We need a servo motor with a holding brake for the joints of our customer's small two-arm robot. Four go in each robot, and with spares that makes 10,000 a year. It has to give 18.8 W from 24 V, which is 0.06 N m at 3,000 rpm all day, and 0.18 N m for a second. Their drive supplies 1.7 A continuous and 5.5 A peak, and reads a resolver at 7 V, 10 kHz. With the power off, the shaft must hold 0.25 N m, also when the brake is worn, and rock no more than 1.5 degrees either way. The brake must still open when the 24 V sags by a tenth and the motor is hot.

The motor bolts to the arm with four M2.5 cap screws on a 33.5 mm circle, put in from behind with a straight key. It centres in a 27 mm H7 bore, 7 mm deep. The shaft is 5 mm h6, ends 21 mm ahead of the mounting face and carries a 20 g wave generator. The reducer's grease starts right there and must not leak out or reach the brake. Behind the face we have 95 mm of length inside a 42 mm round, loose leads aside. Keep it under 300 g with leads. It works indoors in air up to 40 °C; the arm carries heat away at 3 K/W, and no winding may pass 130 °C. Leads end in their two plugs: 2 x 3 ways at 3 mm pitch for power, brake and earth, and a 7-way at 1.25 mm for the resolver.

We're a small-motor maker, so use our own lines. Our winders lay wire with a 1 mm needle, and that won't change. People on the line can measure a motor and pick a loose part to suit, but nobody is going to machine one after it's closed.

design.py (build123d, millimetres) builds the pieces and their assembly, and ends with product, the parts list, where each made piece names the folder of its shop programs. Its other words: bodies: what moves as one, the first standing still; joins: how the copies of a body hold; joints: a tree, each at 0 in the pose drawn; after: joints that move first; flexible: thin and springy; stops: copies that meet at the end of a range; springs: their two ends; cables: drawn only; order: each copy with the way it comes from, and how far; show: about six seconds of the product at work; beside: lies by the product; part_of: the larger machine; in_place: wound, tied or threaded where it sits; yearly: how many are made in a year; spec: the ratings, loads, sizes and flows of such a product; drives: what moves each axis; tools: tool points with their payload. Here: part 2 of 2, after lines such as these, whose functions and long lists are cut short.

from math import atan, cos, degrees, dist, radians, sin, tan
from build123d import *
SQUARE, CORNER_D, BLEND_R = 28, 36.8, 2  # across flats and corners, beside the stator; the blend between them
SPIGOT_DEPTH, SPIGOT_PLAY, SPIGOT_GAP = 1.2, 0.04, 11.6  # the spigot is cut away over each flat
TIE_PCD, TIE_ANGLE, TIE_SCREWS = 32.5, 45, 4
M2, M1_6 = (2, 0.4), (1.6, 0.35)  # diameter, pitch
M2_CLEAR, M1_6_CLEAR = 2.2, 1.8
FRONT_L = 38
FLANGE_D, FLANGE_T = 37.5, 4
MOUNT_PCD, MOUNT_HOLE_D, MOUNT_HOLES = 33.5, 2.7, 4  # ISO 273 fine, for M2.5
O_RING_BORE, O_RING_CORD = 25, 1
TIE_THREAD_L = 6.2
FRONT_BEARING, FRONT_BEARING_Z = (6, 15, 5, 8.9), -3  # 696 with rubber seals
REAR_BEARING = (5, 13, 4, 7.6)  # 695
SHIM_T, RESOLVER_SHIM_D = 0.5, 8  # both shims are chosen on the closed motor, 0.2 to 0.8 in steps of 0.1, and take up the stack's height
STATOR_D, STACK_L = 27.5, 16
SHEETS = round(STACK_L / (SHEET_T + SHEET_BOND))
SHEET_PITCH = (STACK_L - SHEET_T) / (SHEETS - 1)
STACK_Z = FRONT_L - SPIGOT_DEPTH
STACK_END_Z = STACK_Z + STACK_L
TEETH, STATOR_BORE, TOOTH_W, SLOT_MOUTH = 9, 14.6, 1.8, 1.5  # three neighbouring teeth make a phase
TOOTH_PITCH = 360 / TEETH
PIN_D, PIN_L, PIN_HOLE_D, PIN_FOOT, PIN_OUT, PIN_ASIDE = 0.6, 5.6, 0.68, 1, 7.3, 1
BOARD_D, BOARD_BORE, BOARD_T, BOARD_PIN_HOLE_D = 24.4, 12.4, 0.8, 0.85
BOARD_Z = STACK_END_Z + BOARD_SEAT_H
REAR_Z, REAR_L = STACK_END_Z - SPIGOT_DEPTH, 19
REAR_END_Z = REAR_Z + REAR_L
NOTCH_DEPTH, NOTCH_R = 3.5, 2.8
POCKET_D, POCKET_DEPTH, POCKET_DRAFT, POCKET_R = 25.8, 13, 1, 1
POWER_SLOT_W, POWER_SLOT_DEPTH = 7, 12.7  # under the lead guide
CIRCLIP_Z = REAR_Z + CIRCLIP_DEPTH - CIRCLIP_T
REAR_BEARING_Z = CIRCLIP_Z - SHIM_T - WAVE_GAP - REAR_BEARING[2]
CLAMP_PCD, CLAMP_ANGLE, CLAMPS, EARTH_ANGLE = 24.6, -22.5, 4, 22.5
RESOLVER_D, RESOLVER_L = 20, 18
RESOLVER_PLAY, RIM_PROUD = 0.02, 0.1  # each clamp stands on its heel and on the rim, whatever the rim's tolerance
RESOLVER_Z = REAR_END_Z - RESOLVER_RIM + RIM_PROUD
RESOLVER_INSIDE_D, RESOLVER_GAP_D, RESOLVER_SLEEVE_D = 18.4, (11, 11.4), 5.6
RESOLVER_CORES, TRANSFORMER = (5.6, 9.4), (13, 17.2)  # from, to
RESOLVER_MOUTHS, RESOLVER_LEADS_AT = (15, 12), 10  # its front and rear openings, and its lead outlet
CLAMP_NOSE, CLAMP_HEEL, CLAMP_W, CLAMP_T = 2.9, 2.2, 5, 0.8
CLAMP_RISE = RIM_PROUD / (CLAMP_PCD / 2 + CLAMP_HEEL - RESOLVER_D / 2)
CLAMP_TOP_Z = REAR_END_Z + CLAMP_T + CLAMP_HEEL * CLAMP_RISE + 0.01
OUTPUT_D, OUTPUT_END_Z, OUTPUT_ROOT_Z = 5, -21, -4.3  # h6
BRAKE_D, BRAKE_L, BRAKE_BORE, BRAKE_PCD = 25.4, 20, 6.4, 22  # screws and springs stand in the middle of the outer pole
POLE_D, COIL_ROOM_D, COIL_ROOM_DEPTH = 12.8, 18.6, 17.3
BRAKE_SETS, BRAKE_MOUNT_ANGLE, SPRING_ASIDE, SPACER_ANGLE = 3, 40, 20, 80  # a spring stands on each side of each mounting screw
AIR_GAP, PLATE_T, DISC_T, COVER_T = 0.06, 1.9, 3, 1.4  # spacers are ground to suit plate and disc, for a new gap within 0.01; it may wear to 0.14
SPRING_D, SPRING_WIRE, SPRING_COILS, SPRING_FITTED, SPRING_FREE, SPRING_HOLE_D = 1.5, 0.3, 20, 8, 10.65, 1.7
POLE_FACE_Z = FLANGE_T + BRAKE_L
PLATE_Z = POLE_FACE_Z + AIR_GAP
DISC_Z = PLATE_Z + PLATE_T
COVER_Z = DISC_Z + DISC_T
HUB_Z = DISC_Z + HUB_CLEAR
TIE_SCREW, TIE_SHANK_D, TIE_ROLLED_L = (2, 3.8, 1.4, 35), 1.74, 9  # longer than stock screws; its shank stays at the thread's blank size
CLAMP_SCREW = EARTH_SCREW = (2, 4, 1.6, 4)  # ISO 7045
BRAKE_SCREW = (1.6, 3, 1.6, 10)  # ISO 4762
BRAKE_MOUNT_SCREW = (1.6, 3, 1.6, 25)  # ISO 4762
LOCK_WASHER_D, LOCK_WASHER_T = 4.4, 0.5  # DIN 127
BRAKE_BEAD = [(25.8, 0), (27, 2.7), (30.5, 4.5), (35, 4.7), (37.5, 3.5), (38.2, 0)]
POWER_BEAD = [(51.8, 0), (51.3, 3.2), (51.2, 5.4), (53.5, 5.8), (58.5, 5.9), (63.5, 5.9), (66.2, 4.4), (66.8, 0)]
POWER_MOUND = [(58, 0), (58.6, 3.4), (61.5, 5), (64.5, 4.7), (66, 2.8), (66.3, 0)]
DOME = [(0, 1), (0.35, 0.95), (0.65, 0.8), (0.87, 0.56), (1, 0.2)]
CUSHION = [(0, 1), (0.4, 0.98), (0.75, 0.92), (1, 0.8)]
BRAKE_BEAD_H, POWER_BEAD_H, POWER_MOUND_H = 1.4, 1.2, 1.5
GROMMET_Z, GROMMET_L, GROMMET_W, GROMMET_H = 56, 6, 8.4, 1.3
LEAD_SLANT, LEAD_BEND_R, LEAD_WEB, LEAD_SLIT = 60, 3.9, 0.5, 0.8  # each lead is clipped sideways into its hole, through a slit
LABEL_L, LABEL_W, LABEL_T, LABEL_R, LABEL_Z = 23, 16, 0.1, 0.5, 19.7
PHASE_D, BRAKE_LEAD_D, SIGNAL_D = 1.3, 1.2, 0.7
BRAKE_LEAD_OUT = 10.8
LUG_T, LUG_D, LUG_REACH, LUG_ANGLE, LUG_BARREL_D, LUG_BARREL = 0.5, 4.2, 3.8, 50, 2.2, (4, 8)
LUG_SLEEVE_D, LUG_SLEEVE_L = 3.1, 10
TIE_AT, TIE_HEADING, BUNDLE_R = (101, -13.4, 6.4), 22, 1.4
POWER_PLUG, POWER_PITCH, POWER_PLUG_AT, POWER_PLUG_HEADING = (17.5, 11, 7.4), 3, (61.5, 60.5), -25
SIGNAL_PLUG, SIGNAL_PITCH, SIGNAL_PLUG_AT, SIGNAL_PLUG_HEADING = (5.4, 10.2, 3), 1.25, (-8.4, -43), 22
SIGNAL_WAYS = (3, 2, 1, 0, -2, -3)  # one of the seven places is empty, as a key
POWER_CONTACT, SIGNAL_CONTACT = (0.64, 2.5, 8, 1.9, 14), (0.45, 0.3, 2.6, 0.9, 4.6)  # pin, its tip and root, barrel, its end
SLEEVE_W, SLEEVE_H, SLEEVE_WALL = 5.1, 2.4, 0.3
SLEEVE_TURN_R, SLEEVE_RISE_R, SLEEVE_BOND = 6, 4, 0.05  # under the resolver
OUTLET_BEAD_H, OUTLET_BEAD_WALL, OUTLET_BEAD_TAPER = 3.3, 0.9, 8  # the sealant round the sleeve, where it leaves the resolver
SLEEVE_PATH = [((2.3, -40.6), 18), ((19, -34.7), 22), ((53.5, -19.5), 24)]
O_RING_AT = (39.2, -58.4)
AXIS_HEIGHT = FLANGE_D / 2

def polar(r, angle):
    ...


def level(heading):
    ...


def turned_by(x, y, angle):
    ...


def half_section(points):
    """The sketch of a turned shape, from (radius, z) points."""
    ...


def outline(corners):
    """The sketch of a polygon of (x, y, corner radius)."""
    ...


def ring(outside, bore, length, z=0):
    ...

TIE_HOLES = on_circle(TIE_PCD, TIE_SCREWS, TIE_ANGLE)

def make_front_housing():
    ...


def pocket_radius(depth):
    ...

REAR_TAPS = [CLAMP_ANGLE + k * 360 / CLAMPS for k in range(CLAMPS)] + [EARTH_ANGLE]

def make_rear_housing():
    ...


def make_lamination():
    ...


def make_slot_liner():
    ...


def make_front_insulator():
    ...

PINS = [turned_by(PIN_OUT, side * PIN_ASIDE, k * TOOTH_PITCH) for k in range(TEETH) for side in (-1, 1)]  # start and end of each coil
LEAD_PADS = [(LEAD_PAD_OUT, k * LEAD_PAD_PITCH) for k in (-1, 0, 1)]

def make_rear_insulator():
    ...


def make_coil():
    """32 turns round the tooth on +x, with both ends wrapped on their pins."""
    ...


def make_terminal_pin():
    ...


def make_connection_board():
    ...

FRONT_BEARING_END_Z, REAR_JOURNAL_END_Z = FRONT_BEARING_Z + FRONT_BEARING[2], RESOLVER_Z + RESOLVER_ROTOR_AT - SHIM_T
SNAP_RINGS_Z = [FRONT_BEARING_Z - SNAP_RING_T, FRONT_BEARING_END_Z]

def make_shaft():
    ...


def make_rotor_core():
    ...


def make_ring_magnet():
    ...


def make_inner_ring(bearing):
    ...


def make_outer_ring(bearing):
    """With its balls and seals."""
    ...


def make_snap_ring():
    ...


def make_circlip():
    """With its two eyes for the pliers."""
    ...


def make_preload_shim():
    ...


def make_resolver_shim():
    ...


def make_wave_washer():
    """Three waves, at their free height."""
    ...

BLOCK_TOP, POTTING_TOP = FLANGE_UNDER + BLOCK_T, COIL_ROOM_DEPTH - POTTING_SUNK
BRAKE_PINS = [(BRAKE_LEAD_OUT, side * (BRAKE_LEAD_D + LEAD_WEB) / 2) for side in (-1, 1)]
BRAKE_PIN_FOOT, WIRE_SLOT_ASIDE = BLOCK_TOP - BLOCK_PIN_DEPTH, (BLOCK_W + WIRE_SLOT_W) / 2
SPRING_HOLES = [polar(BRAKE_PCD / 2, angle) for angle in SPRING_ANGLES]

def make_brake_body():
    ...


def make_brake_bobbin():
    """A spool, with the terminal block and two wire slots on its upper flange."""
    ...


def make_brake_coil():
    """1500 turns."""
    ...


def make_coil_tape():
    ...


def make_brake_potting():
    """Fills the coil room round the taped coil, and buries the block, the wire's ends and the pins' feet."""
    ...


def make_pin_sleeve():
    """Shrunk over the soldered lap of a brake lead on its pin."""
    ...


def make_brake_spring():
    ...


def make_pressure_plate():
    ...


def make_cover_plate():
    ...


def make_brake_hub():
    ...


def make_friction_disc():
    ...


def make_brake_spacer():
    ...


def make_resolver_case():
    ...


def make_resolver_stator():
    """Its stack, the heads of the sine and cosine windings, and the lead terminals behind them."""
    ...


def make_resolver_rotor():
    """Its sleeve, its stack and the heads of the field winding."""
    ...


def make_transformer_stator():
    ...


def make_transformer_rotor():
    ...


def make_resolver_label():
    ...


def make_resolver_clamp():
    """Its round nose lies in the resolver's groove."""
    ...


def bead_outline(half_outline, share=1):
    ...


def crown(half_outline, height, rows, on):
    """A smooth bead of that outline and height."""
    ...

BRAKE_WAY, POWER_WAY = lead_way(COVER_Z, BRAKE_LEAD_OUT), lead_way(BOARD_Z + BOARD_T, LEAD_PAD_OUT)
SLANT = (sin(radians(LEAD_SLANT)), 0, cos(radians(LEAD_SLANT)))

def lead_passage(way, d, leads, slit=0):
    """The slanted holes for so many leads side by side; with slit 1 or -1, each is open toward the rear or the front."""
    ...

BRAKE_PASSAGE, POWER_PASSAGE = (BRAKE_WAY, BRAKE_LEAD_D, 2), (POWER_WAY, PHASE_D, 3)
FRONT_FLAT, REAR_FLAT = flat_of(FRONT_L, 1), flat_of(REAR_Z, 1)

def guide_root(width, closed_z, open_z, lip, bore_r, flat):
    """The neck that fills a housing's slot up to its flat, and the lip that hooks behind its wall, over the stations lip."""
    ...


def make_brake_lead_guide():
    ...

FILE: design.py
def grommet_pad(height):
    with BuildPart() as pad:
        with BuildSketch(REAR_FLAT), Locations((GROMMET_Z, 0)):
            RectangleRounded(GROMMET_L, GROMMET_W, 0.8)
        extrude(amount=height)
    return pad.part


def power_guide_body():
    lip = (BOARD_Z + BOARD_T + 0.3, REAR_Z + POCKET_DEPTH - POCKET_R)
    with BuildPart() as guide:
        add(guide_root(POWER_SLOT_W, REAR_Z + POWER_SLOT_DEPTH, REAR_Z, lip, pocket_radius(POCKET_DEPTH - POCKET_R), REAR_FLAT))
        add(grommet_pad(GROMMET_H))
    return guide.part


def make_power_lead_guide():
    with BuildPart() as guide:
        add(power_guide_body())
        add(lead_passage(*POWER_PASSAGE, slit=1), mode=Mode.SUBTRACT)
    return guide.part


def bead_foot(half_outline, flat):
    """Where a bead runs over the housing's edge, down onto the stack."""
    with BuildPart() as foot:
        with BuildSketch(flat):
            add(bead_outline(half_outline))
        extrude(amount=-2)
        with BuildSketch(Plane.XY.offset(STACK_Z)):
            Rectangle(2 * SQUARE, SPIGOT_GAP)
            Circle(STATOR_D / 2, mode=Mode.SUBTRACT)
        extrude(amount=STACK_L, mode=Mode.INTERSECT)
    return foot.part


def make_brake_lead_sealant():
    with BuildPart() as bead:
        add(crown(BRAKE_BEAD, BRAKE_BEAD_H, DOME, FRONT_FLAT))
        add(bead_foot(BRAKE_BEAD, FRONT_FLAT))
        add(lead_passage(*BRAKE_PASSAGE), mode=Mode.SUBTRACT)
    return bead.part


def make_power_lead_sealant():
    """It lies round the guide's pad, and rises to a mound about the leads."""
    with BuildPart() as bead:
        add(crown(POWER_BEAD, POWER_BEAD_H, CUSHION, REAR_FLAT))
        add(crown(POWER_MOUND, POWER_MOUND_H - 0.4, DOME, REAR_FLAT.offset(0.4)))
        add(bead_foot(POWER_BEAD, REAR_FLAT))
        add(grommet_pad(2 * POWER_MOUND_H), mode=Mode.SUBTRACT)
        add(lead_passage(*POWER_PASSAGE), mode=Mode.SUBTRACT)
    return bead.part


def make_rating_label():
    with BuildPart() as label:
        with BuildSketch():
            RectangleRounded(LABEL_L, LABEL_W, LABEL_R)
        extrude(amount=LABEL_T)
    return label.part


# Screws

CROWN, RECESS = 0.55, 0.6  # a pan head's edge radius and the depth of its cross, as shares of its height


def cross(d):
    arm, web = 0.52 * d, 0.12 * d
    return [turned_by(x, y, a) for a in range(0, 360, 90) for x, y in ((arm, -web), (arm, web), (web, web))]


def make_pan_screw(screw):
    d, head_d, head_h, length = screw
    with BuildPart() as part:
        revolve(Plane.XZ * outline([(0, -length, 0), (0.38 * d, -length, 0), (d / 2, 0.12 * d - length, 0), (d / 2, 0, 0), (head_d / 2, 0, 0), (head_d / 2, head_h, CROWN * head_h), (0, head_h, 0)]), Axis.Z)
        with BuildSketch(Plane.XY.offset(head_h)):
            Polygon(*cross(d), align=None)
        extrude(amount=-RECESS * head_h, mode=Mode.SUBTRACT)
    return part.part


def make_tie_screw():
    plain = TIE_SCREW[3] - TIE_ROLLED_L
    with BuildPart() as screw:
        add(make_pan_screw(TIE_SCREW))
        add(ring(TIE_SCREW[1], TIE_SHANK_D, plain, -plain), mode=Mode.SUBTRACT)
    return screw.part


def make_cap_screw(screw):
    d, head_d, head_h, length = screw
    with BuildPart() as part:
        revolve(half_section([(0, -length), (0.38 * d, -length), (d / 2, 0.12 * d - length), (d / 2, 0), (head_d / 2, 0), (head_d / 2, 0.9 * head_h), (0.93 * head_d / 2, head_h), (0, head_h)]), Axis.Z)
        with BuildSketch(Plane.XY.offset(head_h)):
            RegularPolygon(0.75, 6, major_radius=False)
        extrude(amount=-0.55 * head_h, mode=Mode.SUBTRACT)
    return part.part


def make_lock_washer():
    with BuildPart() as washer:
        add(ring(LOCK_WASHER_D, M2[0] + 0.1, LOCK_WASHER_T))
        with Locations((LOCK_WASHER_D / 2, 0)):
            Box(LOCK_WASHER_D - 1, 0.3, 2, mode=Mode.SUBTRACT)
    return washer.part


# Harness

def make_earth_lug():
    with BuildPart() as lug:
        with BuildSketch():
            Circle(LUG_D / 2)
            Rectangle(LUG_REACH + LUG_BARREL_D / 2 - 0.1, 1.4, align=(Align.MIN, Align.CENTER))
            Circle(M2_CLEAR / 2, mode=Mode.SUBTRACT)
        extrude(amount=LUG_T)
        with Locations((LUG_REACH + LUG_BARREL_D / 2 - 0.1, 0)):
            Box(LUG_T, 1.4, LUG_BARREL[0], align=(Align.MAX, Align.CENTER, Align.MIN))
        with Locations((LUG_REACH, 0, LUG_BARREL[0])):
            Cylinder(LUG_BARREL_D / 2, LUG_BARREL[1] - LUG_BARREL[0], align=(Align.CENTER, Align.CENTER, Align.MIN))
    return lug.part


def make_lug_sleeve():
    barrel_l = LUG_BARREL[1] - LUG_BARREL[0]
    with BuildPart() as sleeve:
        revolve(half_section([(LUG_BARREL_D / 2, 0), (LUG_SLEEVE_D / 2, 0), (LUG_SLEEVE_D / 2, barrel_l + 1), (LUG_SLEEVE_D / 2 - 0.2, LUG_SLEEVE_L), (PHASE_D / 2 + 0.15, LUG_SLEEVE_L), (LUG_BARREL_D / 2, barrel_l)]), Axis.Z)
    return sleeve.part


def make_cable_tie():
    bore = 2 * BUNDLE_R + PHASE_D + 0.1
    with BuildPart() as tie:
        with BuildSketch(Plane.YZ):
            Circle(bore / 2 + 0.6)
            with Locations((bore / 2 + 1, 0.6)):
                RectangleRounded(2.4, 2.8, 0.4)
            Circle(bore / 2, mode=Mode.SUBTRACT)
        extrude(amount=1, both=True)
    return tie.part


POWER_WAYS = [(across * POWER_PITCH, POWER_PLUG[2] / 2 + up * POWER_PITCH) for across, up in ((0, -0.5), (-1, -0.5), (-1, 0.5), (0, 0.5), (1, 0.5), (1, -0.5))]
SIGNAL_PLACES = [(way * SIGNAL_PITCH, SIGNAL_PLUG[2] / 2) for way in SIGNAL_WAYS]


def make_power_plug():
    """Two rows of three at 3 mm pitch; its mouth is at x = 0."""
    length, width, height = POWER_PLUG
    _, _, root, barrel_d, barrel_end = POWER_CONTACT
    with BuildPart() as plug:
        Box(length, width, height, align=(Align.MIN, Align.CENTER, Align.MIN))
        fillet(plug.edges().filter_by(Axis.X), 0.3)
        with BuildSketch(Plane.XZ):  # the catch for the mating plug's latch
            Polygon((2, height), (5.6, height), (5.6, height + 1.3), (4.6, height + 1.3), align=None)
        extrude(amount=2.4, both=True)
        with Locations(*[(length, side * (width / 2 - 0.9), height) for side in (-1, 1)]):  # ribs that guard the latch
            Box(length / 2, 1.2, 0.9, align=(Align.MAX, Align.CENTER, Align.MIN))
        with BuildSketch(Plane.YZ) as mouths:
            with Locations(*POWER_WAYS):
                Rectangle(2.6, 2.6)
            chamfer(mouths.vertices().group_by(Axis.Y)[0][1:5], 0.7)  # keys
        extrude(amount=root, mode=Mode.SUBTRACT)
        with BuildSketch(Plane.YZ.offset(root)), Locations(*POWER_WAYS):
            Circle(barrel_d / 2)
        extrude(amount=length, mode=Mode.SUBTRACT)
        with BuildSketch(Plane.YZ.offset(barrel_end)), Locations(*POWER_WAYS):
            Rectangle(2.4, 2.4)
        extrude(amount=length, mode=Mode.SUBTRACT)
    return plug.part


def make_signal_plug():
    """One row of seven at 1.25 mm pitch; its mouth is at x = 0."""
    length, width, height = SIGNAL_PLUG
    _, _, root, barrel_d, _ = SIGNAL_CONTACT
    with BuildPart() as plug:
        Box(length, width, height, align=(Align.MIN, Align.CENTER, Align.MIN))
        with Locations((length, 0, height / 2)):  # finger grips
            Box(2.4, width + 1.8, height - 1, align=(Align.MAX, Align.CENTER, Align.CENTER))
        with Locations((0, 0, height)):  # the key's notch
            Box(3, width / 2, 0.4, mode=Mode.SUBTRACT)
        with Locations((0, 0, height / 2)):
            Box(2 * root, width - 1.2, height - 1.1, mode=Mode.SUBTRACT)
        with BuildSketch(Plane.YZ), Locations((0, height / 2)), GridLocations(SIGNAL_PITCH, 1, 7, 1):
            Circle(barrel_d / 2)
        extrude(amount=length, mode=Mode.SUBTRACT)
    return plug.part


def make_contact(contact):
    pin_d, tip, root, barrel_d, end = contact
    with BuildPart() as part:
        with BuildSketch():
            Polygon((tip, 0), (end, 0), (end, barrel_d / 2), (root, barrel_d / 2), (root, pin_d / 2), (tip + pin_d / 2, pin_d / 2), (tip, pin_d / 4), align=None)
        revolve(axis=Axis.X)
    return part.part


def sleeve_stations():
    """The sleeve's cross sections, x across its width: along the floor, round toward the resolver, and up into its case."""
    outlet_x, low, heading = RESOLVER_Z + RESOLVER_LEADS_AT, SLEEVE_H / 2, SLEEVE_PATH[-1][1]
    across, along = polar(SLEEVE_TURN_R, heading - 90)
    floor = [*SLEEVE_PATH, ((outlet_x - SLEEVE_TURN_R + across, along - SLEEVE_RISE_R), heading), ((outlet_x, -SLEEVE_RISE_R), 90)]
    rising = [Plane((outlet_x, 0, z), x_dir=(-1, 0, 0), z_dir=(0, 0, 1)) for z in (low + SLEEVE_RISE_R, AXIS_HEIGHT - RESOLVER_INSIDE_D / 2)]
    return [Plane((*place, low), x_dir=level(way + 90), z_dir=level(way)) for place, way in floor] + rising


def make_signal_sleeve():
    *floor, turned, risen, end = sleeve_stations()
    with BuildPart() as sleeve:
        with BuildLine() as path:
            Spline(*[station.origin for station in floor], tangents=[station.z_dir for station in floor])
            TangentArc(floor[-1].origin, turned.origin, tangent=floor[-1].z_dir)
            TangentArc(turned.origin, risen.origin, tangent=turned.z_dir)
            Line(risen.origin, end.origin)
        with BuildSketch(floor[0]):
            SlotOverall(SLEEVE_W, SLEEVE_H)
            SlotOverall(SLEEVE_W - 2 * SLEEVE_WALL, SLEEVE_H - 2 * SLEEVE_WALL, mode=Mode.SUBTRACT)
        sweep(path=path.line)
    return sleeve.part


def make_signal_lead_sealant():
    with BuildPart() as bead:
        with BuildSketch(Plane.XZ.offset(-RESOLVER_INSIDE_D / 2)), Locations((0, RESOLVER_LEADS_AT)):
            SlotOverall(SLEEVE_W + 2 * OUTLET_BEAD_WALL, SLEEVE_H + 2 * OUTLET_BEAD_WALL, rotation=90)
        extrude(amount=-OUTLET_BEAD_H - (RESOLVER_D - RESOLVER_INSIDE_D) / 2, taper=OUTLET_BEAD_TAPER)
        with BuildSketch(Plane.XZ), Locations((0, RESOLVER_LEADS_AT)):
            SlotOverall(SLEEVE_W + SLEEVE_BOND, SLEEVE_H + SLEEVE_BOND, rotation=90)
        extrude(amount=-RESOLVER_D, mode=Mode.SUBTRACT)
        Cylinder((RESOLVER_D - RESOLVER_PLAY) / 2, 2 * RESOLVER_L, mode=Mode.SUBTRACT)
    return bead.part


def make_o_ring():
    with BuildPart() as seal:
        Torus((O_RING_BORE + O_RING_CORD) / 2, O_RING_CORD / 2)
    return seal.part


# Places

MOTOR = Plane((0, 0, AXIS_HEIGHT), x_dir=(0, -1, 0), z_dir=(1, 0, 0)).location
LUG_PLACE = MOTOR * Pos(*polar(CLAMP_PCD / 2, EARTH_ANGLE), REAR_END_Z) * Rot(0, 0, LUG_ANGLE)
POWER_PLUG_PLACE = Pos(*POWER_PLUG_AT) * Rot(0, 0, POWER_PLUG_HEADING)
SIGNAL_PLUG_PLACE = Pos(*SIGNAL_PLUG_AT) * Rot(0, 0, SIGNAL_PLUG_HEADING)
ON_HEEL = Pos(CLAMP_HEEL, 0) * Rot(0, degrees(atan(CLAMP_RISE)), 0) * Pos(-CLAMP_HEEL, 0)
TIE_HEAD_Z = REAR_END_Z - NOTCH_DEPTH
BOBBIN_Z = POLE_FACE_Z - COIL_ROOM_DEPTH


def at(z, angle=0, out=0):
    """On the motor's axis at station z, or out from it at an angle."""
    return MOTOR * Rot(0, 0, angle) * Pos(out, 0, z)


def around(z, count, first=0, pcd=0):
    return [at(z, first + k * 360 / count, pcd / 2) for k in range(count)]


PIN_PLACES = [at(STACK_END_Z + PIN_FOOT) * Pos(*pin) for pin in PINS] + [at(BOBBIN_Z + BRAKE_PIN_FOOT) * Pos(*pin) for pin in BRAKE_PINS]
SPRING_PLACES = [at(PLATE_Z - SPRING_FITTED) * Pos(*hole) for hole in SPRING_HOLES]


def point(place, x=0, y=0, z=0):
    return [round(v, 3) for v in (place * Pos(x, y, z)).position]


if __name__ == "__main__":
    lamination, slot_liner, coil, terminal_pin = make_lamination(), make_slot_liner(), make_coil(), make_terminal_pin()
    brake_spring, brake_spacer, resolver_clamp, lock_washer = make_brake_spring(), make_brake_spacer(), make_resolver_clamp(), make_lock_washer()
    tie_screw, clamp_screw, brake_screw, brake_mount_screw = make_tie_screw(), make_pan_screw(CLAMP_SCREW), make_cap_screw(BRAKE_SCREW), make_cap_screw(BRAKE_MOUNT_SCREW)
    power_contact, signal_contact, snap_ring, pin_sleeve = make_contact(POWER_CONTACT), make_contact(SIGNAL_CONTACT), make_snap_ring(), make_pin_sleeve()
    assembly = Compound(children=[
        at(0) * make_front_housing(),  # Front housing-1
        at(REAR_Z) * make_rear_housing(),  # Rear housing-1
        *[place * lock_washer for place in [*around(TIE_HEAD_Z, TIE_SCREWS, TIE_ANGLE, TIE_PCD), LUG_PLACE * Pos(0, 0, LUG_T), *around(CLAMP_TOP_Z, CLAMPS, CLAMP_ANGLE, CLAMP_PCD)]],  # Lock washer
        *[place * tie_screw for place in around(TIE_HEAD_Z + LOCK_WASHER_T, TIE_SCREWS, TIE_ANGLE, TIE_PCD)],  # Tie screw
        *[at(STACK_Z + k * SHEET_PITCH) * lamination for k in range(SHEETS)],  # Lamination
        *[place * slot_liner for place in around(STACK_Z, TEETH, TOOTH_PITCH / 2)],  # Slot liner
        at(STACK_Z) * Rot(180, 0, 0) * make_front_insulator(),  # Front insulator-1
        at(STACK_END_Z) * make_rear_insulator(),  # Rear insulator-1
        *[place * terminal_pin for place in PIN_PLACES],  # Terminal pin
        *[place * coil for place in around(STACK_Z, TEETH)],  # Coil
        at(BOARD_Z) * make_connection_board(),  # Connection board-1
        at(0) * make_shaft(),  # Shaft-1
        at(STACK_Z) * make_rotor_core(),  # Rotor core-1
        at(STACK_Z) * make_ring_magnet(),  # Ring magnet-1
        at(FRONT_BEARING_Z) * make_inner_ring(FRONT_BEARING),  # Front bearing inner-1
        at(FRONT_BEARING_Z) * make_outer_ring(FRONT_BEARING),  # Front bearing outer-1
        *[at(z) * snap_ring for z in SNAP_RINGS_Z],  # Snap ring
        at(REAR_BEARING_Z) * make_inner_ring(REAR_BEARING),  # Rear bearing inner-1
        at(REAR_BEARING_Z) * make_outer_ring(REAR_BEARING),  # Rear bearing outer-1
        at(REAR_BEARING_Z + REAR_BEARING[2]) * make_wave_washer(),  # Wave washer-1
        at(CIRCLIP_Z - SHIM_T) * make_preload_shim(),  # Preload shim-1
        at(CIRCLIP_Z) * make_circlip(),  # Circlip-1
        at(REAR_JOURNAL_END_Z) * make_resolver_shim(),  # Resolver shim-1
        at(FLANGE_T) * make_brake_body(),  # Brake body-1
        at(BOBBIN_Z) * make_brake_bobbin(),  # Brake bobbin-1
        at(BOBBIN_Z) * make_brake_coil(),  # Brake coil-1
        at(BOBBIN_Z) * make_coil_tape(),  # Coil tape-1
        at(BOBBIN_Z) * make_brake_potting(),  # Brake potting-1
        *[at(BOBBIN_Z + POTTING_TOP) * Pos(*pin) * pin_sleeve for pin in BRAKE_PINS],  # Pin sleeve
        *[place * brake_spring for place in SPRING_PLACES],  # Brake spring
        *[place * brake_spacer for place in around(POLE_FACE_Z, BRAKE_SETS, SPACER_ANGLE, BRAKE_PCD)],  # Brake spacer
        at(PLATE_Z) * make_pressure_plate(),  # Pressure plate-1
        at(DISC_Z) * make_friction_disc(),  # Friction disc-1
        at(HUB_Z) * make_brake_hub(),  # Brake hub-1
        at(COVER_Z) * make_cover_plate(),  # Cover plate-1
        *[place * brake_screw for place in around(COVER_Z + COVER_T, BRAKE_SETS, SPACER_ANGLE, BRAKE_PCD)],  # Brake screw
        *[place * brake_mount_screw for place in around(POLE_FACE_Z, BRAKE_SETS, BRAKE_MOUNT_ANGLE, BRAKE_PCD)],  # Brake mount screw
        at(RESOLVER_Z) * make_resolver_case(),  # Resolver case-1
        at(RESOLVER_Z) * make_resolver_stator(),  # Resolver stator-1
        at(RESOLVER_Z) * make_resolver_rotor(),  # Resolver rotor-1
        at(RESOLVER_Z + TRANSFORMER[0]) * make_transformer_stator(),  # Transformer stator-1
        at(RESOLVER_Z + TRANSFORMER[0]) * make_transformer_rotor(),  # Transformer rotor-1
        at(RESOLVER_Z) * make_resolver_label(),  # Resolver label-1
        *[place * ON_HEEL * resolver_clamp for place in around(REAR_END_Z, CLAMPS, CLAMP_ANGLE, CLAMP_PCD)],  # Resolver clamp
        *[place * clamp_screw for place in around(CLAMP_TOP_Z + LOCK_WASHER_T, CLAMPS, CLAMP_ANGLE, CLAMP_PCD)],  # Clamp screw
        at(0) * make_brake_lead_guide(),  # Brake lead guide-1
        at(0) * make_power_lead_guide(),  # Power lead guide-1
        at(0) * make_brake_lead_sealant(),  # Brake lead sealant-1
        at(0) * make_power_lead_sealant(),  # Power lead sealant-1
        at(0, -90) * FRONT_FLAT.location * Pos(LABEL_Z, 0) * make_rating_label(),  # Rating label-1
        LUG_PLACE * make_earth_lug(),  # Earth lug-1
        LUG_PLACE * Pos(LUG_REACH, 0, LUG_BARREL[0]) * make_lug_sleeve(),  # Lug sleeve-1
        LUG_PLACE * Pos(0, 0, LUG_T + LOCK_WASHER_T) * make_pan_screw(EARTH_SCREW),  # Earth screw-1
        Pos(*TIE_AT) * Rot(0, 0, TIE_HEADING) * make_cable_tie(),  # Cable tie-1
        POWER_PLUG_PLACE * make_power_plug(),  # Power plug-1
        *[POWER_PLUG_PLACE * Pos(0, *way) * power_contact for way in POWER_WAYS],  # Power contact
        SIGNAL_PLUG_PLACE * make_signal_plug(),  # Signal plug-1
        *[SIGNAL_PLUG_PLACE * Pos(0, *way) * signal_contact for way in SIGNAL_PLACES],  # Signal contact
        Pos(0, 0, 0) * make_signal_sleeve(),  # Signal sleeve-1
        at(RESOLVER_Z) * make_signal_lead_sealant(),  # Signal lead sealant-1
        Pos(*O_RING_AT, O_RING_CORD / 2) * make_o_ring(),  # O-ring-1
    ])


# Leads

def through(points):
    """The points of a lead: (place, direction) where that is fixed; else it heads from the point before to the next."""
    places = [Vector(*(p[0] if len(p) == 2 else p)) for p in points]
    ways = [Vector(*p[1]) if len(p) == 2 else (places[k + 1] - places[k]).normalized() + (places[k] - places[k - 1]).normalized() for k, p in enumerate(points)]
    return [["frame", [round(v, 2) for v in place], [round(v, 3) for v in way.normalized()]] for place, way in zip(places, ways)]


# The loop from the cable tie to the power plug: middle, heading, radius of the bundle, its twist
LOOP = [(TIE_AT, TIE_HEADING, BUNDLE_R, 0), ((110, -7.2, 6), 45, 1.6, -35), ((115.5, 2, 6), 68, 2.1, -100), ((118, 20, 5.2), 98, 3, -170), ((109, 36, 4.2), 140, 2.8, -195), ((93, 46, 3.8), 155, 2.4, -190)]
REARWARD, OUTWARD = (1, 0, 0), (SLANT[2], -SLANT[0], 0)


def to_power_plug(k):
    """Lead k of the six, counted round the bundle from the white one, from the cable tie to its contact."""
    points = []
    for (x, y, z), heading, r, twist in LOOP:
        out, up = polar(r, 110 - 60 * k + twist)
        dx, dy = polar(out, heading - 90)
        points.append((x + dx, y + dy, z + up))
    inward = level(POWER_PLUG_HEADING + 180)
    return [(points[0], level(TIE_HEADING)), *points[1:], *[(point(POWER_PLUG_PLACE, x, *POWER_WAYS[k]), inward) for x in (POWER_PLUG[0] + 1, POWER_CONTACT[4])]]


def out_of_guide(way, aside, length):
    return [(point(MOTOR, way[0] + s * SLANT[0], aside, way[1] + s * SLANT[2]), OUTWARD) for s in (0, length)]


def phase_lead(k, pad, finish, free):
    start = (point(MOTOR, *LEAD_PADS[pad], BOARD_Z + BOARD_T), REARWARD)
    return {"d": PHASE_D, "finish": finish, "through": through([start, *out_of_guide(POWER_WAY, (pad - 1) * (PHASE_D + LEAD_WEB), 3.6), *free, *to_power_plug(k)])}


def brake_lead(k, side, free):
    aside = side * (BRAKE_LEAD_D + LEAD_WEB) / 2
    inside = [(point(MOTOR, BRAKE_LEAD_OUT, aside, z), REARWARD) for z in (BOBBIN_Z + BRAKE_PIN_FOOT + PIN_L, COVER_Z)]
    return {"d": BRAKE_LEAD_D, "finish": "#e9e48c plastic", "through": through([*inside, *out_of_guide(BRAKE_WAY, aside, 3.3), *free, *to_power_plug(k)])}


def earth_lead(k):
    start = [(point(LUG_PLACE, LUG_REACH, 0, z), REARWARD) for z in (LUG_BARREL[1], LUG_BARREL[0] + LUG_SLEEVE_L)]
    return {"d": PHASE_D, "finish": "#6f9a28 plastic", "through": through([*start, (93, -13.9, 8.6), *to_power_plug(k)])}


def signal_lead(k, finish):
    """Lead k of the resolver's six, side by side through the sleeve and on to its contact."""
    aside = (2.5 - k) * (SIGNAL_D + 0.02)
    sleeved = [(point(station.location, aside), tuple(-station.z_dir)) for station in reversed(sleeve_stations())]
    plugged = [(point(SIGNAL_PLUG_PLACE, x, *SIGNAL_PLACES[k]), level(SIGNAL_PLUG_HEADING + 180)) for x in (SIGNAL_PLUG[0], SIGNAL_CONTACT[4])]
    return {"d": SIGNAL_D, "finish": finish, "through": through(sleeved + plugged)}


def copies(piece, count):
    return [f"{piece}-{k + 1}" for k in range(count)]


def put(names, way=1, travel=30):
    """A step along the axis: from the rear, or with way -1 from the front."""
    return {"put": [names] if isinstance(names, str) else names, "from": [way, 0, 0], "travel": travel}


ON_AXIS = [0, 0, AXIS_HEIGHT]
RESOLVER = "brushless resolver size 08, TS2605, 7 V 10 kHz"
POWER_CONNECTOR, SIGNAL_CONNECTOR = "crimp plug 2 x 3 ways, 3 mm pitch, 8.5 A 250 V", "crimp plug 7 ways, 1.25 mm pitch, 1 A 50 V"
SEALANT = "black epoxy sealant, non-sagging"
RESOLVER_PARTS = ["Resolver case-1", "Resolver stator-1", "Transformer stator-1", "Resolver label-1", "Resolver rotor-1", "Transformer rotor-1"]
LAMINATIONS, TERMINALS = copies("Lamination", SHEETS), copies("Terminal pin", len(PIN_PLACES))

STATOR_TERMINALS, BRAKE_TERMINALS = TERMINALS[:len(PINS)], TERMINALS[len(PINS):]
BRAKE_SPRINGS = copies("Brake spring", len(SPRING_PLACES))

product = {
    "name": "Robot servo motor with brake and resolver",
    "yearly": 10000,
    "pieces": {
        "Front housing": {"folder": "front_housing", "material": "aluminium A380", "finish": "aluminium",
                          "threads": [{"male": False, "d": M2[0], "pitch": M2[1], "from": [x, y, FRONT_L], "to": [x, y, FRONT_L - TIE_THREAD_L]} for x, y in TIE_HOLES]},
        "Rear housing": {"folder": "rear_housing", "material": "aluminium A380", "finish": "aluminium"},
        "Tie screw": {"folder": "tie_screw", "material": "cold-heading steel C10C", "finish": "zinc steel",
                      "threads": [{"male": True, "d": M2[0], "pitch": M2[1], "from": [0, 0, TIE_ROLLED_L - TIE_SCREW[3]], "to": [0, 0, -TIE_SCREW[3]]}]},
        "Lamination": {"folder": "lamination", "material": "electrical steel M270-35A", "finish": "#7d5c38 paint"},  # the brown is the varnish that the wound stator is dipped in
        "Slot liner": {"folder": "slot_liner", "material": "PET", "finish": "white plastic"},
        "Front insulator": {"folder": "front_insulator", "material": "PBT-GF30 V0", "finish": "#e8e2d0 plastic"},
        "Rear insulator": {"folder": "rear_insulator", "material": "PBT-GF30 V0", "finish": "#e8e2d0 plastic"},
        "Connection board": {"folder": "connection_board", "material": "FR4", "finish": "green plastic"},
        "Shaft": {"folder": "shaft", "material": "stainless steel 420", "finish": "stainless steel"},
        "Rotor core": {"folder": "rotor_core", "material": "free-cutting steel 11SMnPb30", "finish": "steel"},
        "Brake body": {"folder": "brake_body", "material": "sintered steel", "finish": "blackened steel"},  # soft magnetic pure iron, MPIF FF-0000-20X at 7.2 g/cm3, free of carbon and copper
        "Brake bobbin": {"folder": "brake_bobbin", "material": "PA6", "finish": "#e8e2d0 plastic"},
        "Brake spring": {"folder": "brake_spring", "material": "spring steel", "finish": "steel"},
        "Brake spacer": {"folder": "brake_spacer", "material": "stainless steel 303", "finish": "stainless steel"},
        "Pressure plate": {"folder": "pressure_plate", "material": "steel DC01", "finish": "nickel steel"},
        "Cover plate": {"folder": "cover_plate", "material": "steel DC01", "finish": "nickel steel"},
        "Friction disc": {"folder": "friction_disc", "material": "bakelite", "finish": "#9a5a36 plastic"},  # a filled phenolic holding-brake compound, static friction 0.45 or more
        "Brake hub": {"folder": "brake_hub", "material": "sintered steel", "finish": "steel"},
        "Resolver clamp": {"folder": "resolver_clamp", "material": "stainless steel 304", "finish": "stainless steel"},
        "Brake lead guide": {"folder": "brake_lead_guide", "material": "rubber NBR", "finish": "black rubber"},
        "Power lead guide": {"folder": "power_lead_guide", "material": "rubber NBR", "finish": "black rubber"},
        "Rating label": {"folder": "rating_label", "material": "PET", "finish": "white plastic"},
        "Coil": {"bought": "enamelled copper winding wire 0.4 mm, class F, 32 turns, 0.2 ohm", "material": "copper", "finish": "copper", "grams": 1.6},
        "Brake coil": {"bought": "enamelled copper winding wire 0.11 mm, class F, 1500 turns, 138 ohm, 24 V 4.2 W", "material": "copper", "finish": "copper", "grams": 6.6},
        "Coil tape": {"bought": "polyester insulating tape 0.05 x 14, two layers", "material": "PET", "finish": "#e8c830 plastic", "grams": 0.1},
        "Brake potting": {"bought": "epoxy potting resin", "material": "epoxy", "finish": "black plastic", "grams": 0.7},
        "Pin sleeve": {"bought": "heat-shrink sleeve 1.6 x 5", "material": "polyolefin", "finish": "black plastic", "grams": 0.01},
        "Brake lead sealant": {"bought": SEALANT, "material": "epoxy", "finish": "black plastic", "grams": 0.15},
        "Power lead sealant": {"bought": SEALANT, "material": "epoxy", "finish": "black plastic", "grams": 0.2},
        "Signal lead sealant": {"bought": SEALANT, "material": "epoxy", "finish": "black plastic", "grams": 0.04},
        "Terminal pin": {"bought": "tinned terminal pin 0.6 x 5.6", "material": "phosphor bronze", "finish": "tin", "grams": 0.014},
        "Ring magnet": {"bought": "sintered NdFeB ring magnet 14 x 11 x 16, 10 poles, N42SH", "material": "NdFeB", "finish": "nickel steel", "grams": 7.1},
        "Front bearing inner": {"bought": "BEARING 696"},
        "Front bearing outer": {"bought": "BEARING 696", "finish": "black rubber"},
        "Rear bearing inner": {"bought": "BEARING 695"},
        "Rear bearing outer": {"bought": "BEARING 695"},
        "Snap ring": {"bought": "snap ring for shafts SW 6 x 0.7", "material": "spring steel", "finish": "blackened steel", "grams": 0.1, "flexible": True},
        "Wave washer": {"bought": "bearing preload wave washer 10.4 x 12.8 x 0.12, free height 1.3", "material": "spring steel", "finish": "blackened steel", "grams": 0.05, "flexible": True},
        "Preload shim": {"bought": "bearing shim 10.4 x 12.8, 0.2 to 0.8 thick", "material": "stainless steel", "finish": "stainless steel", "grams": 0.17},
        "Resolver shim": {"bought": "shim ring DIN 988 4 x 8, 0.2 to 0.8 thick", "material": "stainless steel", "finish": "stainless steel", "grams": 0.15},
        "Circlip": {"bought": "circlip for bores DIN 472 13 x 1", "material": "spring steel", "finish": "blackened steel", "grams": 0.42, "flexible": True},
        "Lock washer": {"bought": "spring lock washer DIN 127 B2", "material": "spring steel", "finish": "zinc steel", "grams": 0.04},
        "Brake screw": {"bought": "ISO4762 M1.6x10"},
        "Brake mount screw": {"bought": "ISO4762 M1.6x25"},
        "Clamp screw": {"bought": "ISO7045 M2x4"},
        "Earth screw": {"bought": "ISO7045 M2x4"},
        "Resolver case": {"bought": RESOLVER, "material": "stainless steel", "finish": "stainless steel", "grams": 8},
        "Resolver stator": {"bought": RESOLVER, "material": "steel and copper", "finish": "copper", "grams": 8},
        "Resolver rotor": {"bought": RESOLVER, "material": "steel and copper", "finish": "copper", "grams": 5},
        "Transformer stator": {"bought": RESOLVER, "material": "steel and copper", "finish": "blackened steel", "grams": 5},
        "Transformer rotor": {"bought": RESOLVER, "material": "steel and copper", "finish": "blackened steel", "grams": 2},
        "Resolver label": {"bought": RESOLVER, "material": "PET", "finish": "#d4d8de plastic", "grams": 0.04},
        "Earth lug": {"bought": "crimp ring lug M2, bent 90 degrees, 0.3 mm2", "material": "copper", "finish": "tin", "grams": 0.2},
        "Lug sleeve": {"bought": "heat-shrink sleeve 3.2 x 10", "material": "polyolefin", "finish": "#f0b80c plastic", "grams": 0.06},
        "Cable tie": {"bought": "cable tie 2 mm", "material": "PA6", "finish": "#e6e6e6 plastic", "grams": 0.05},
        "Power plug": {"bought": POWER_CONNECTOR, "material": "PA6", "finish": "black plastic", "grams": 1.2},
        "Power contact": {"bought": POWER_CONNECTOR, "material": "phosphor bronze", "finish": "tin", "grams": 0.1},
        "Signal plug": {"bought": SIGNAL_CONNECTOR, "material": "PA6", "finish": "#f1f0e8 plastic", "grams": 0.2},
        "Signal contact": {"bought": SIGNAL_CONNECTOR, "material": "phosphor bronze", "finish": "gold", "grams": 0.015},
        "Signal sleeve": {"bought": "PVC cable sleeve 4 x 0.3", "material": "PVC", "finish": "#dcdecf plastic", "grams": 0.45},
        "O-ring": {"bought": "ORING 25x1", "material": "rubber NBR"},
    },
    "bodies": {
        "frame": ["Front housing-1"],
        "rotor": ["Shaft-1", "Rotor core-1", "Ring magnet-1", "Brake hub-1", "Front bearing inner-1", "Rear bearing inner-1", "Snap ring-1", "Snap ring-2", "Resolver shim-1", "Resolver rotor-1", "Transformer rotor-1"],
        "pressure plate": ["Pressure plate-1"],
        "friction disc": ["Friction disc-1"],
    },
    "joins": [
        *[[a, b, "glue"] for a, b in zip(LAMINATIONS, LAMINATIONS[1:])],  # the strip's bonding varnish, baked under pressure
        *[[liner, LAMINATIONS[SHEETS // 2], "glue"] for liner in copies("Slot liner", TEETH)],  # impregnating varnish
        ["Front insulator-1", LAMINATIONS[0], "glue"], ["Rear insulator-1", LAMINATIONS[-1], "glue"],
        *[[coil, end, "tie"] for coil in copies("Coil", TEETH) for end in ("Front insulator-1", "Rear insulator-1")],
        *[[pin, "Rear insulator-1", "glue"] for pin in STATOR_TERMINALS],
        *[[pin, "Connection board-1", "solder"] for pin in STATOR_TERMINALS],
        *[[pin, f"Coil-{k // 2 + 1}", "solder"] for k, pin in enumerate(STATOR_TERMINALS)],
        ["Rotor core-1", "Shaft-1", "press"], ["Ring magnet-1", "Rotor core-1", "glue"],
        ["Brake hub-1", "Shaft-1", "glue"],  # retaining compound; the flat takes the torque
        ["Front bearing inner-1", "Shaft-1", "press"], ["Rear bearing inner-1", "Shaft-1", "press"], ["Resolver rotor-1", "Shaft-1", "glue"],
        ["Snap ring-1", "Shaft-1", "snap"], ["Snap ring-2", "Shaft-1", "snap"], ["Circlip-1", "Rear housing-1", "snap"],
        ["Brake coil-1", "Brake bobbin-1", "linked"], ["Coil tape-1", "Brake coil-1", "glue"], ["Brake potting-1", "Brake body-1", "glue"], ["Brake potting-1", "Brake bobbin-1", "glue"],
        *[[pin, other, how] for pin in BRAKE_TERMINALS for other, how in (("Brake bobbin-1", "glue"), ("Brake coil-1", "solder"))],
        *[[sleeve, pin, "crimp"] for sleeve, pin in zip(copies("Pin sleeve", 2), BRAKE_TERMINALS)],  # they are shrunk on by heat
        ["Brake lead sealant-1", "Front housing-1", "glue"], ["Brake lead sealant-1", "Brake lead guide-1", "glue"],
        ["Power lead sealant-1", "Rear housing-1", "glue"], ["Power lead sealant-1", "Power lead guide-1", "glue"],
        *[[screw, "Brake body-1", "glue"] for screw in copies("Brake screw", BRAKE_SETS)],  # thread locker
        *[[screw, "Front housing-1", "glue"] for screw in copies("Brake mount screw", BRAKE_SETS)],  # thread locker
        ["Rating label-1", "Front housing-1", "glue"], ["Signal lead sealant-1", "Resolver case-1", "glue"], ["Signal lead sealant-1", "Signal sleeve-1", "glue"],
        ["Lug sleeve-1", "Earth lug-1", "crimp"],  # it is shrunk on by heat
    ],
    "joints": [
        # the coil draws the pressure plate onto the poles, against the springs
        {"name": "brake", "type": "slide", "on": "frame", "moves": "pressure plate", "at": [PLATE_Z, 0, AXIS_HEIGHT], "axis": [-1, 0, 0], "range": [0, AIR_GAP]},
        {"name": "shaft", "type": "hinge", "on": "frame", "moves": "rotor", "at": ON_AXIS, "axis": [1, 0, 0], "after": {"brake": AIR_GAP}},
        {"name": "disc float", "type": "slide", "on": "rotor", "moves": "friction disc", "at": [DISC_Z, 0, AXIS_HEIGHT], "axis": [-1, 0, 0], "range": [0, AIR_GAP], "after": {"brake": AIR_GAP}},
    ],
    "stops": [
        {"joint": "brake", "at": 0, "between": ["Pressure plate-1", "Friction disc-1"]},
        {"joint": "brake", "at": AIR_GAP, "between": ["Pressure plate-1", "Brake body-1"]},
        {"joint": "disc float", "at": 0, "between": ["Friction disc-1", "Cover plate-1"]},
        {"joint": "disc float", "at": AIR_GAP, "between": ["Friction disc-1", "Pressure plate-1"]},
    ],
    "springs": [{"copy": name, "from": ["frame", point(place)], "to": ["pressure plate", point(place, z=SPRING_FITTED)]} for name, place in zip(BRAKE_SPRINGS, SPRING_PLACES)],
    "drives": [
        # 96 turns and 0.6 ohm a phase give 0.0406 N m an ampere, warm: 1.7 A rated (13.5 A/mm2), 5.5 A peak; the peak at 3000 rpm takes 9.3 V a phase of the 9.8 that 24 V give
        # class B; the rating holds when it is bolted to the arm, in air of 40 C
        {"joint": "shaft", "by": ["Coil-1", "Ring magnet-1"], "rated": 0.06, "peak": 0.18, "speed": 18000, "brake": True},  # Coil-1 stands for all nine
    ],
    "tools": [{"on": "Shaft-1", "at": [OUTPUT_END_Z + 6, 0, AXIS_HEIGHT], "payload_kg": 0.02}],  # the reducer's wave generator
    # Supply, all from the robot's controller, which has the fuses and limits the current:
    #   24 V bus, 1.7 A, 5.5 A peak for a second: inverter -> power plug -> red, white and black leads (0.3 mm2) -> connection board -> three phases of three coils, in star
    #   24 V, 0.17 A: brake output -> power plug -> yellow pair -> two pins -> brake coil; the stop circuit cuts this and the inverter, and the springs close the brake
    #   earth: power plug -> green and yellow lead -> lug on the rear housing
    #   7 V 10 kHz, 50 mA: resolver input -> signal plug -> one pair to the rotary transformer; two pairs bring sine and cosine back
    "cables": [
        phase_lead(0, 0, "#f2efe6 plastic", [(70, -18.3, 19), (76.5, -17.6, 15), (87, -16.6, 11.2)]),
        phase_lead(1, 2, "#e0405c plastic", [(70, -18.7, 15.6), (76, -19.3, 12.9), (87, -17.7, 9.8)]),
        phase_lead(2, 1, "black plastic", [(70, -18.1, 17.1), (76.5, -17.5, 13.4), (87, -17.3, 8.3)]),
        brake_lead(3, 1, [(40.5, -18.9, 15), (51, -20.7, 11.6), (65, -20, 8.6), (78, -18.3, 6.6), (91, -16.5, 5.4)]),
        brake_lead(4, -1, [(41, -18.6, 16.2), (51, -19.9, 12.7), (65, -19, 9.5), (78, -17.1, 7.2), (91, -15.2, 5.7)]),
        earth_lead(5),
        *[signal_lead(k, finish) for k, finish in enumerate(["#c02030 plastic", "#8c1c28 plastic", "black plastic", "#24508c plastic", "#e0b010 plastic", "#d8a820 plastic"])],
    ],
    "order": [
        {"group": "stator", "steps": [
            {"put": LAMINATIONS[:1]},
            *[put(sheet, travel=5) for sheet in LAMINATIONS[1:]],
            put(copies("Slot liner", TEETH), travel=20),
            put("Front insulator-1", -1, 10),
            put("Rear insulator-1", travel=10),
            put(STATOR_TERMINALS, travel=10),
            {"put": copies("Coil", TEETH), "in_place": "wound"},
            put("Connection board-1", travel=10),
        ]},
        {"group": "brake coil", "steps": [{"put": ["Brake bobbin-1"]}, put(BRAKE_TERMINALS, travel=5), {"put": ["Brake coil-1"], "in_place": "wound"}, {"put": ["Coil tape-1"], "in_place": "wound"}]},
        {"group": "brake", "steps": [
            {"put": ["Brake body-1"]},
            put("@brake coil", travel=20),
            {"put": ["Brake potting-1"], "in_place": "poured"},
            *[put(sleeve, travel=10) for sleeve in copies("Pin sleeve", 2)],
            put(BRAKE_SPRINGS, travel=15),
            put("Pressure plate-1", travel=10),
            put(copies("Brake spacer", BRAKE_SETS), travel=10),
            put("Friction disc-1", travel=10),  # centred on a toothed mandrel until the springs clamp it
            put("Cover plate-1", travel=10),
            put(copies("Brake screw", BRAKE_SETS), travel=15),
        ]},
        {"group": "rotor", "steps": [
            {"put": ["Shaft-1"]},
            put("Rotor core-1", travel=55),
            put("Ring magnet-1", -1, 77),
            put("Brake hub-1", -1, 55),
            put("@brake", -1, 55),  # without current or force: the whole brake is turned until the teeth meet, in open view
            put("Snap ring-2", -1, 26),
            put(["Front bearing outer-1", "Front bearing inner-1"], -1, 26),
            put("Snap ring-1", -1, 22),
        ]},
        {"group": "earth lug", "steps": [{"put": ["Earth lug-1"]}, put("Lug sleeve-1", travel=10)]},
        {"put": ["Front housing-1"]},
        put("@rotor", travel=65),
        put(copies("Brake mount screw", BRAKE_SETS), travel=45),
        put("Brake lead guide-1", travel=15),  # onto the leads, which lie in the open slot
        put("@stator", travel=57),
        put(["Rear bearing outer-1", "Rear bearing inner-1"], travel=28),
        {"put": ["Power lead guide-1"], "from": [0, -1, 0], "travel": 10},  # clipped onto the leads; the housing's open slot then slides over it
        put("Rear housing-1", travel=40),
        put(copies("Lock washer", TIE_SCREWS), travel=10),
        put(copies("Tie screw", TIE_SCREWS), travel=42),
        put("Wave washer-1", travel=25),
        put("Preload shim-1", travel=25),  # chosen by gauging the bearing's depth under the circlip's groove
        put("Circlip-1", travel=25),
        put("Resolver shim-1", travel=20),  # chosen by gauging the shaft's shoulder against the floor of the resolver's recess
        put(RESOLVER_PARTS, travel=22),
        *[{"put": [name], "from": [0, -cos(radians(angle)), -sin(radians(angle))], "travel": 10} for name, angle in zip(copies("Resolver clamp", CLAMPS), REAR_TAPS)],
        put(copies("Lock washer", TIE_SCREWS + 1 + CLAMPS)[-CLAMPS:], travel=25),
        put(copies("Clamp screw", CLAMPS), travel=25),
        put("@earth lug", travel=20),
        put(f"Lock washer-{TIE_SCREWS + 1}", travel=25),
        put("Earth screw-1", travel=25),
        {"put": ["Signal sleeve-1"], "in_place": "threaded"},
        {"put": ["Brake lead sealant-1", "Power lead sealant-1", "Signal lead sealant-1"], "in_place": "poured"},
        {"put": ["Rating label-1"], "from": [0, 0, 1], "travel": 10},
        {"put": ["Signal plug-1", *copies("Signal contact", len(SIGNAL_WAYS))], "from": list(level(SIGNAL_PLUG_HEADING + 180)), "travel": 10},
        {"put": ["Power plug-1", *copies("Power contact", len(POWER_WAYS))], "from": list(level(POWER_PLUG_HEADING + 180)), "travel": 10},
        {"put": ["Cable tie-1"], "in_place": "tied"},
        {"put": ["O-ring-1"], "from": [0, 0, 1], "travel": 10},  # packed loose; it goes into the pilot's groove at the robot
    ],
    "show": [
        {"move": {"brake": AIR_GAP, "disc float": AIR_GAP / 2}, "seconds": 0.6},
        {"move": {"shaft": 1440}, "seconds": 2.8},
        {"move": {"shaft": 360}, "seconds": 2},
        {"move": {"brake": 0, "disc float": 0}, "seconds": 0.6},
    ],
    "part_of": "robot arm",
    "beside": ["O-ring-1"],
    "spec": {"grams": 267, "volts": 24, "watts": 18.8, "mates": [["Front housing-1", f"PCD {MOUNT_PCD}"]], "loads": [{"joint": "shaft", "newton_metres": 0.18}]},
}
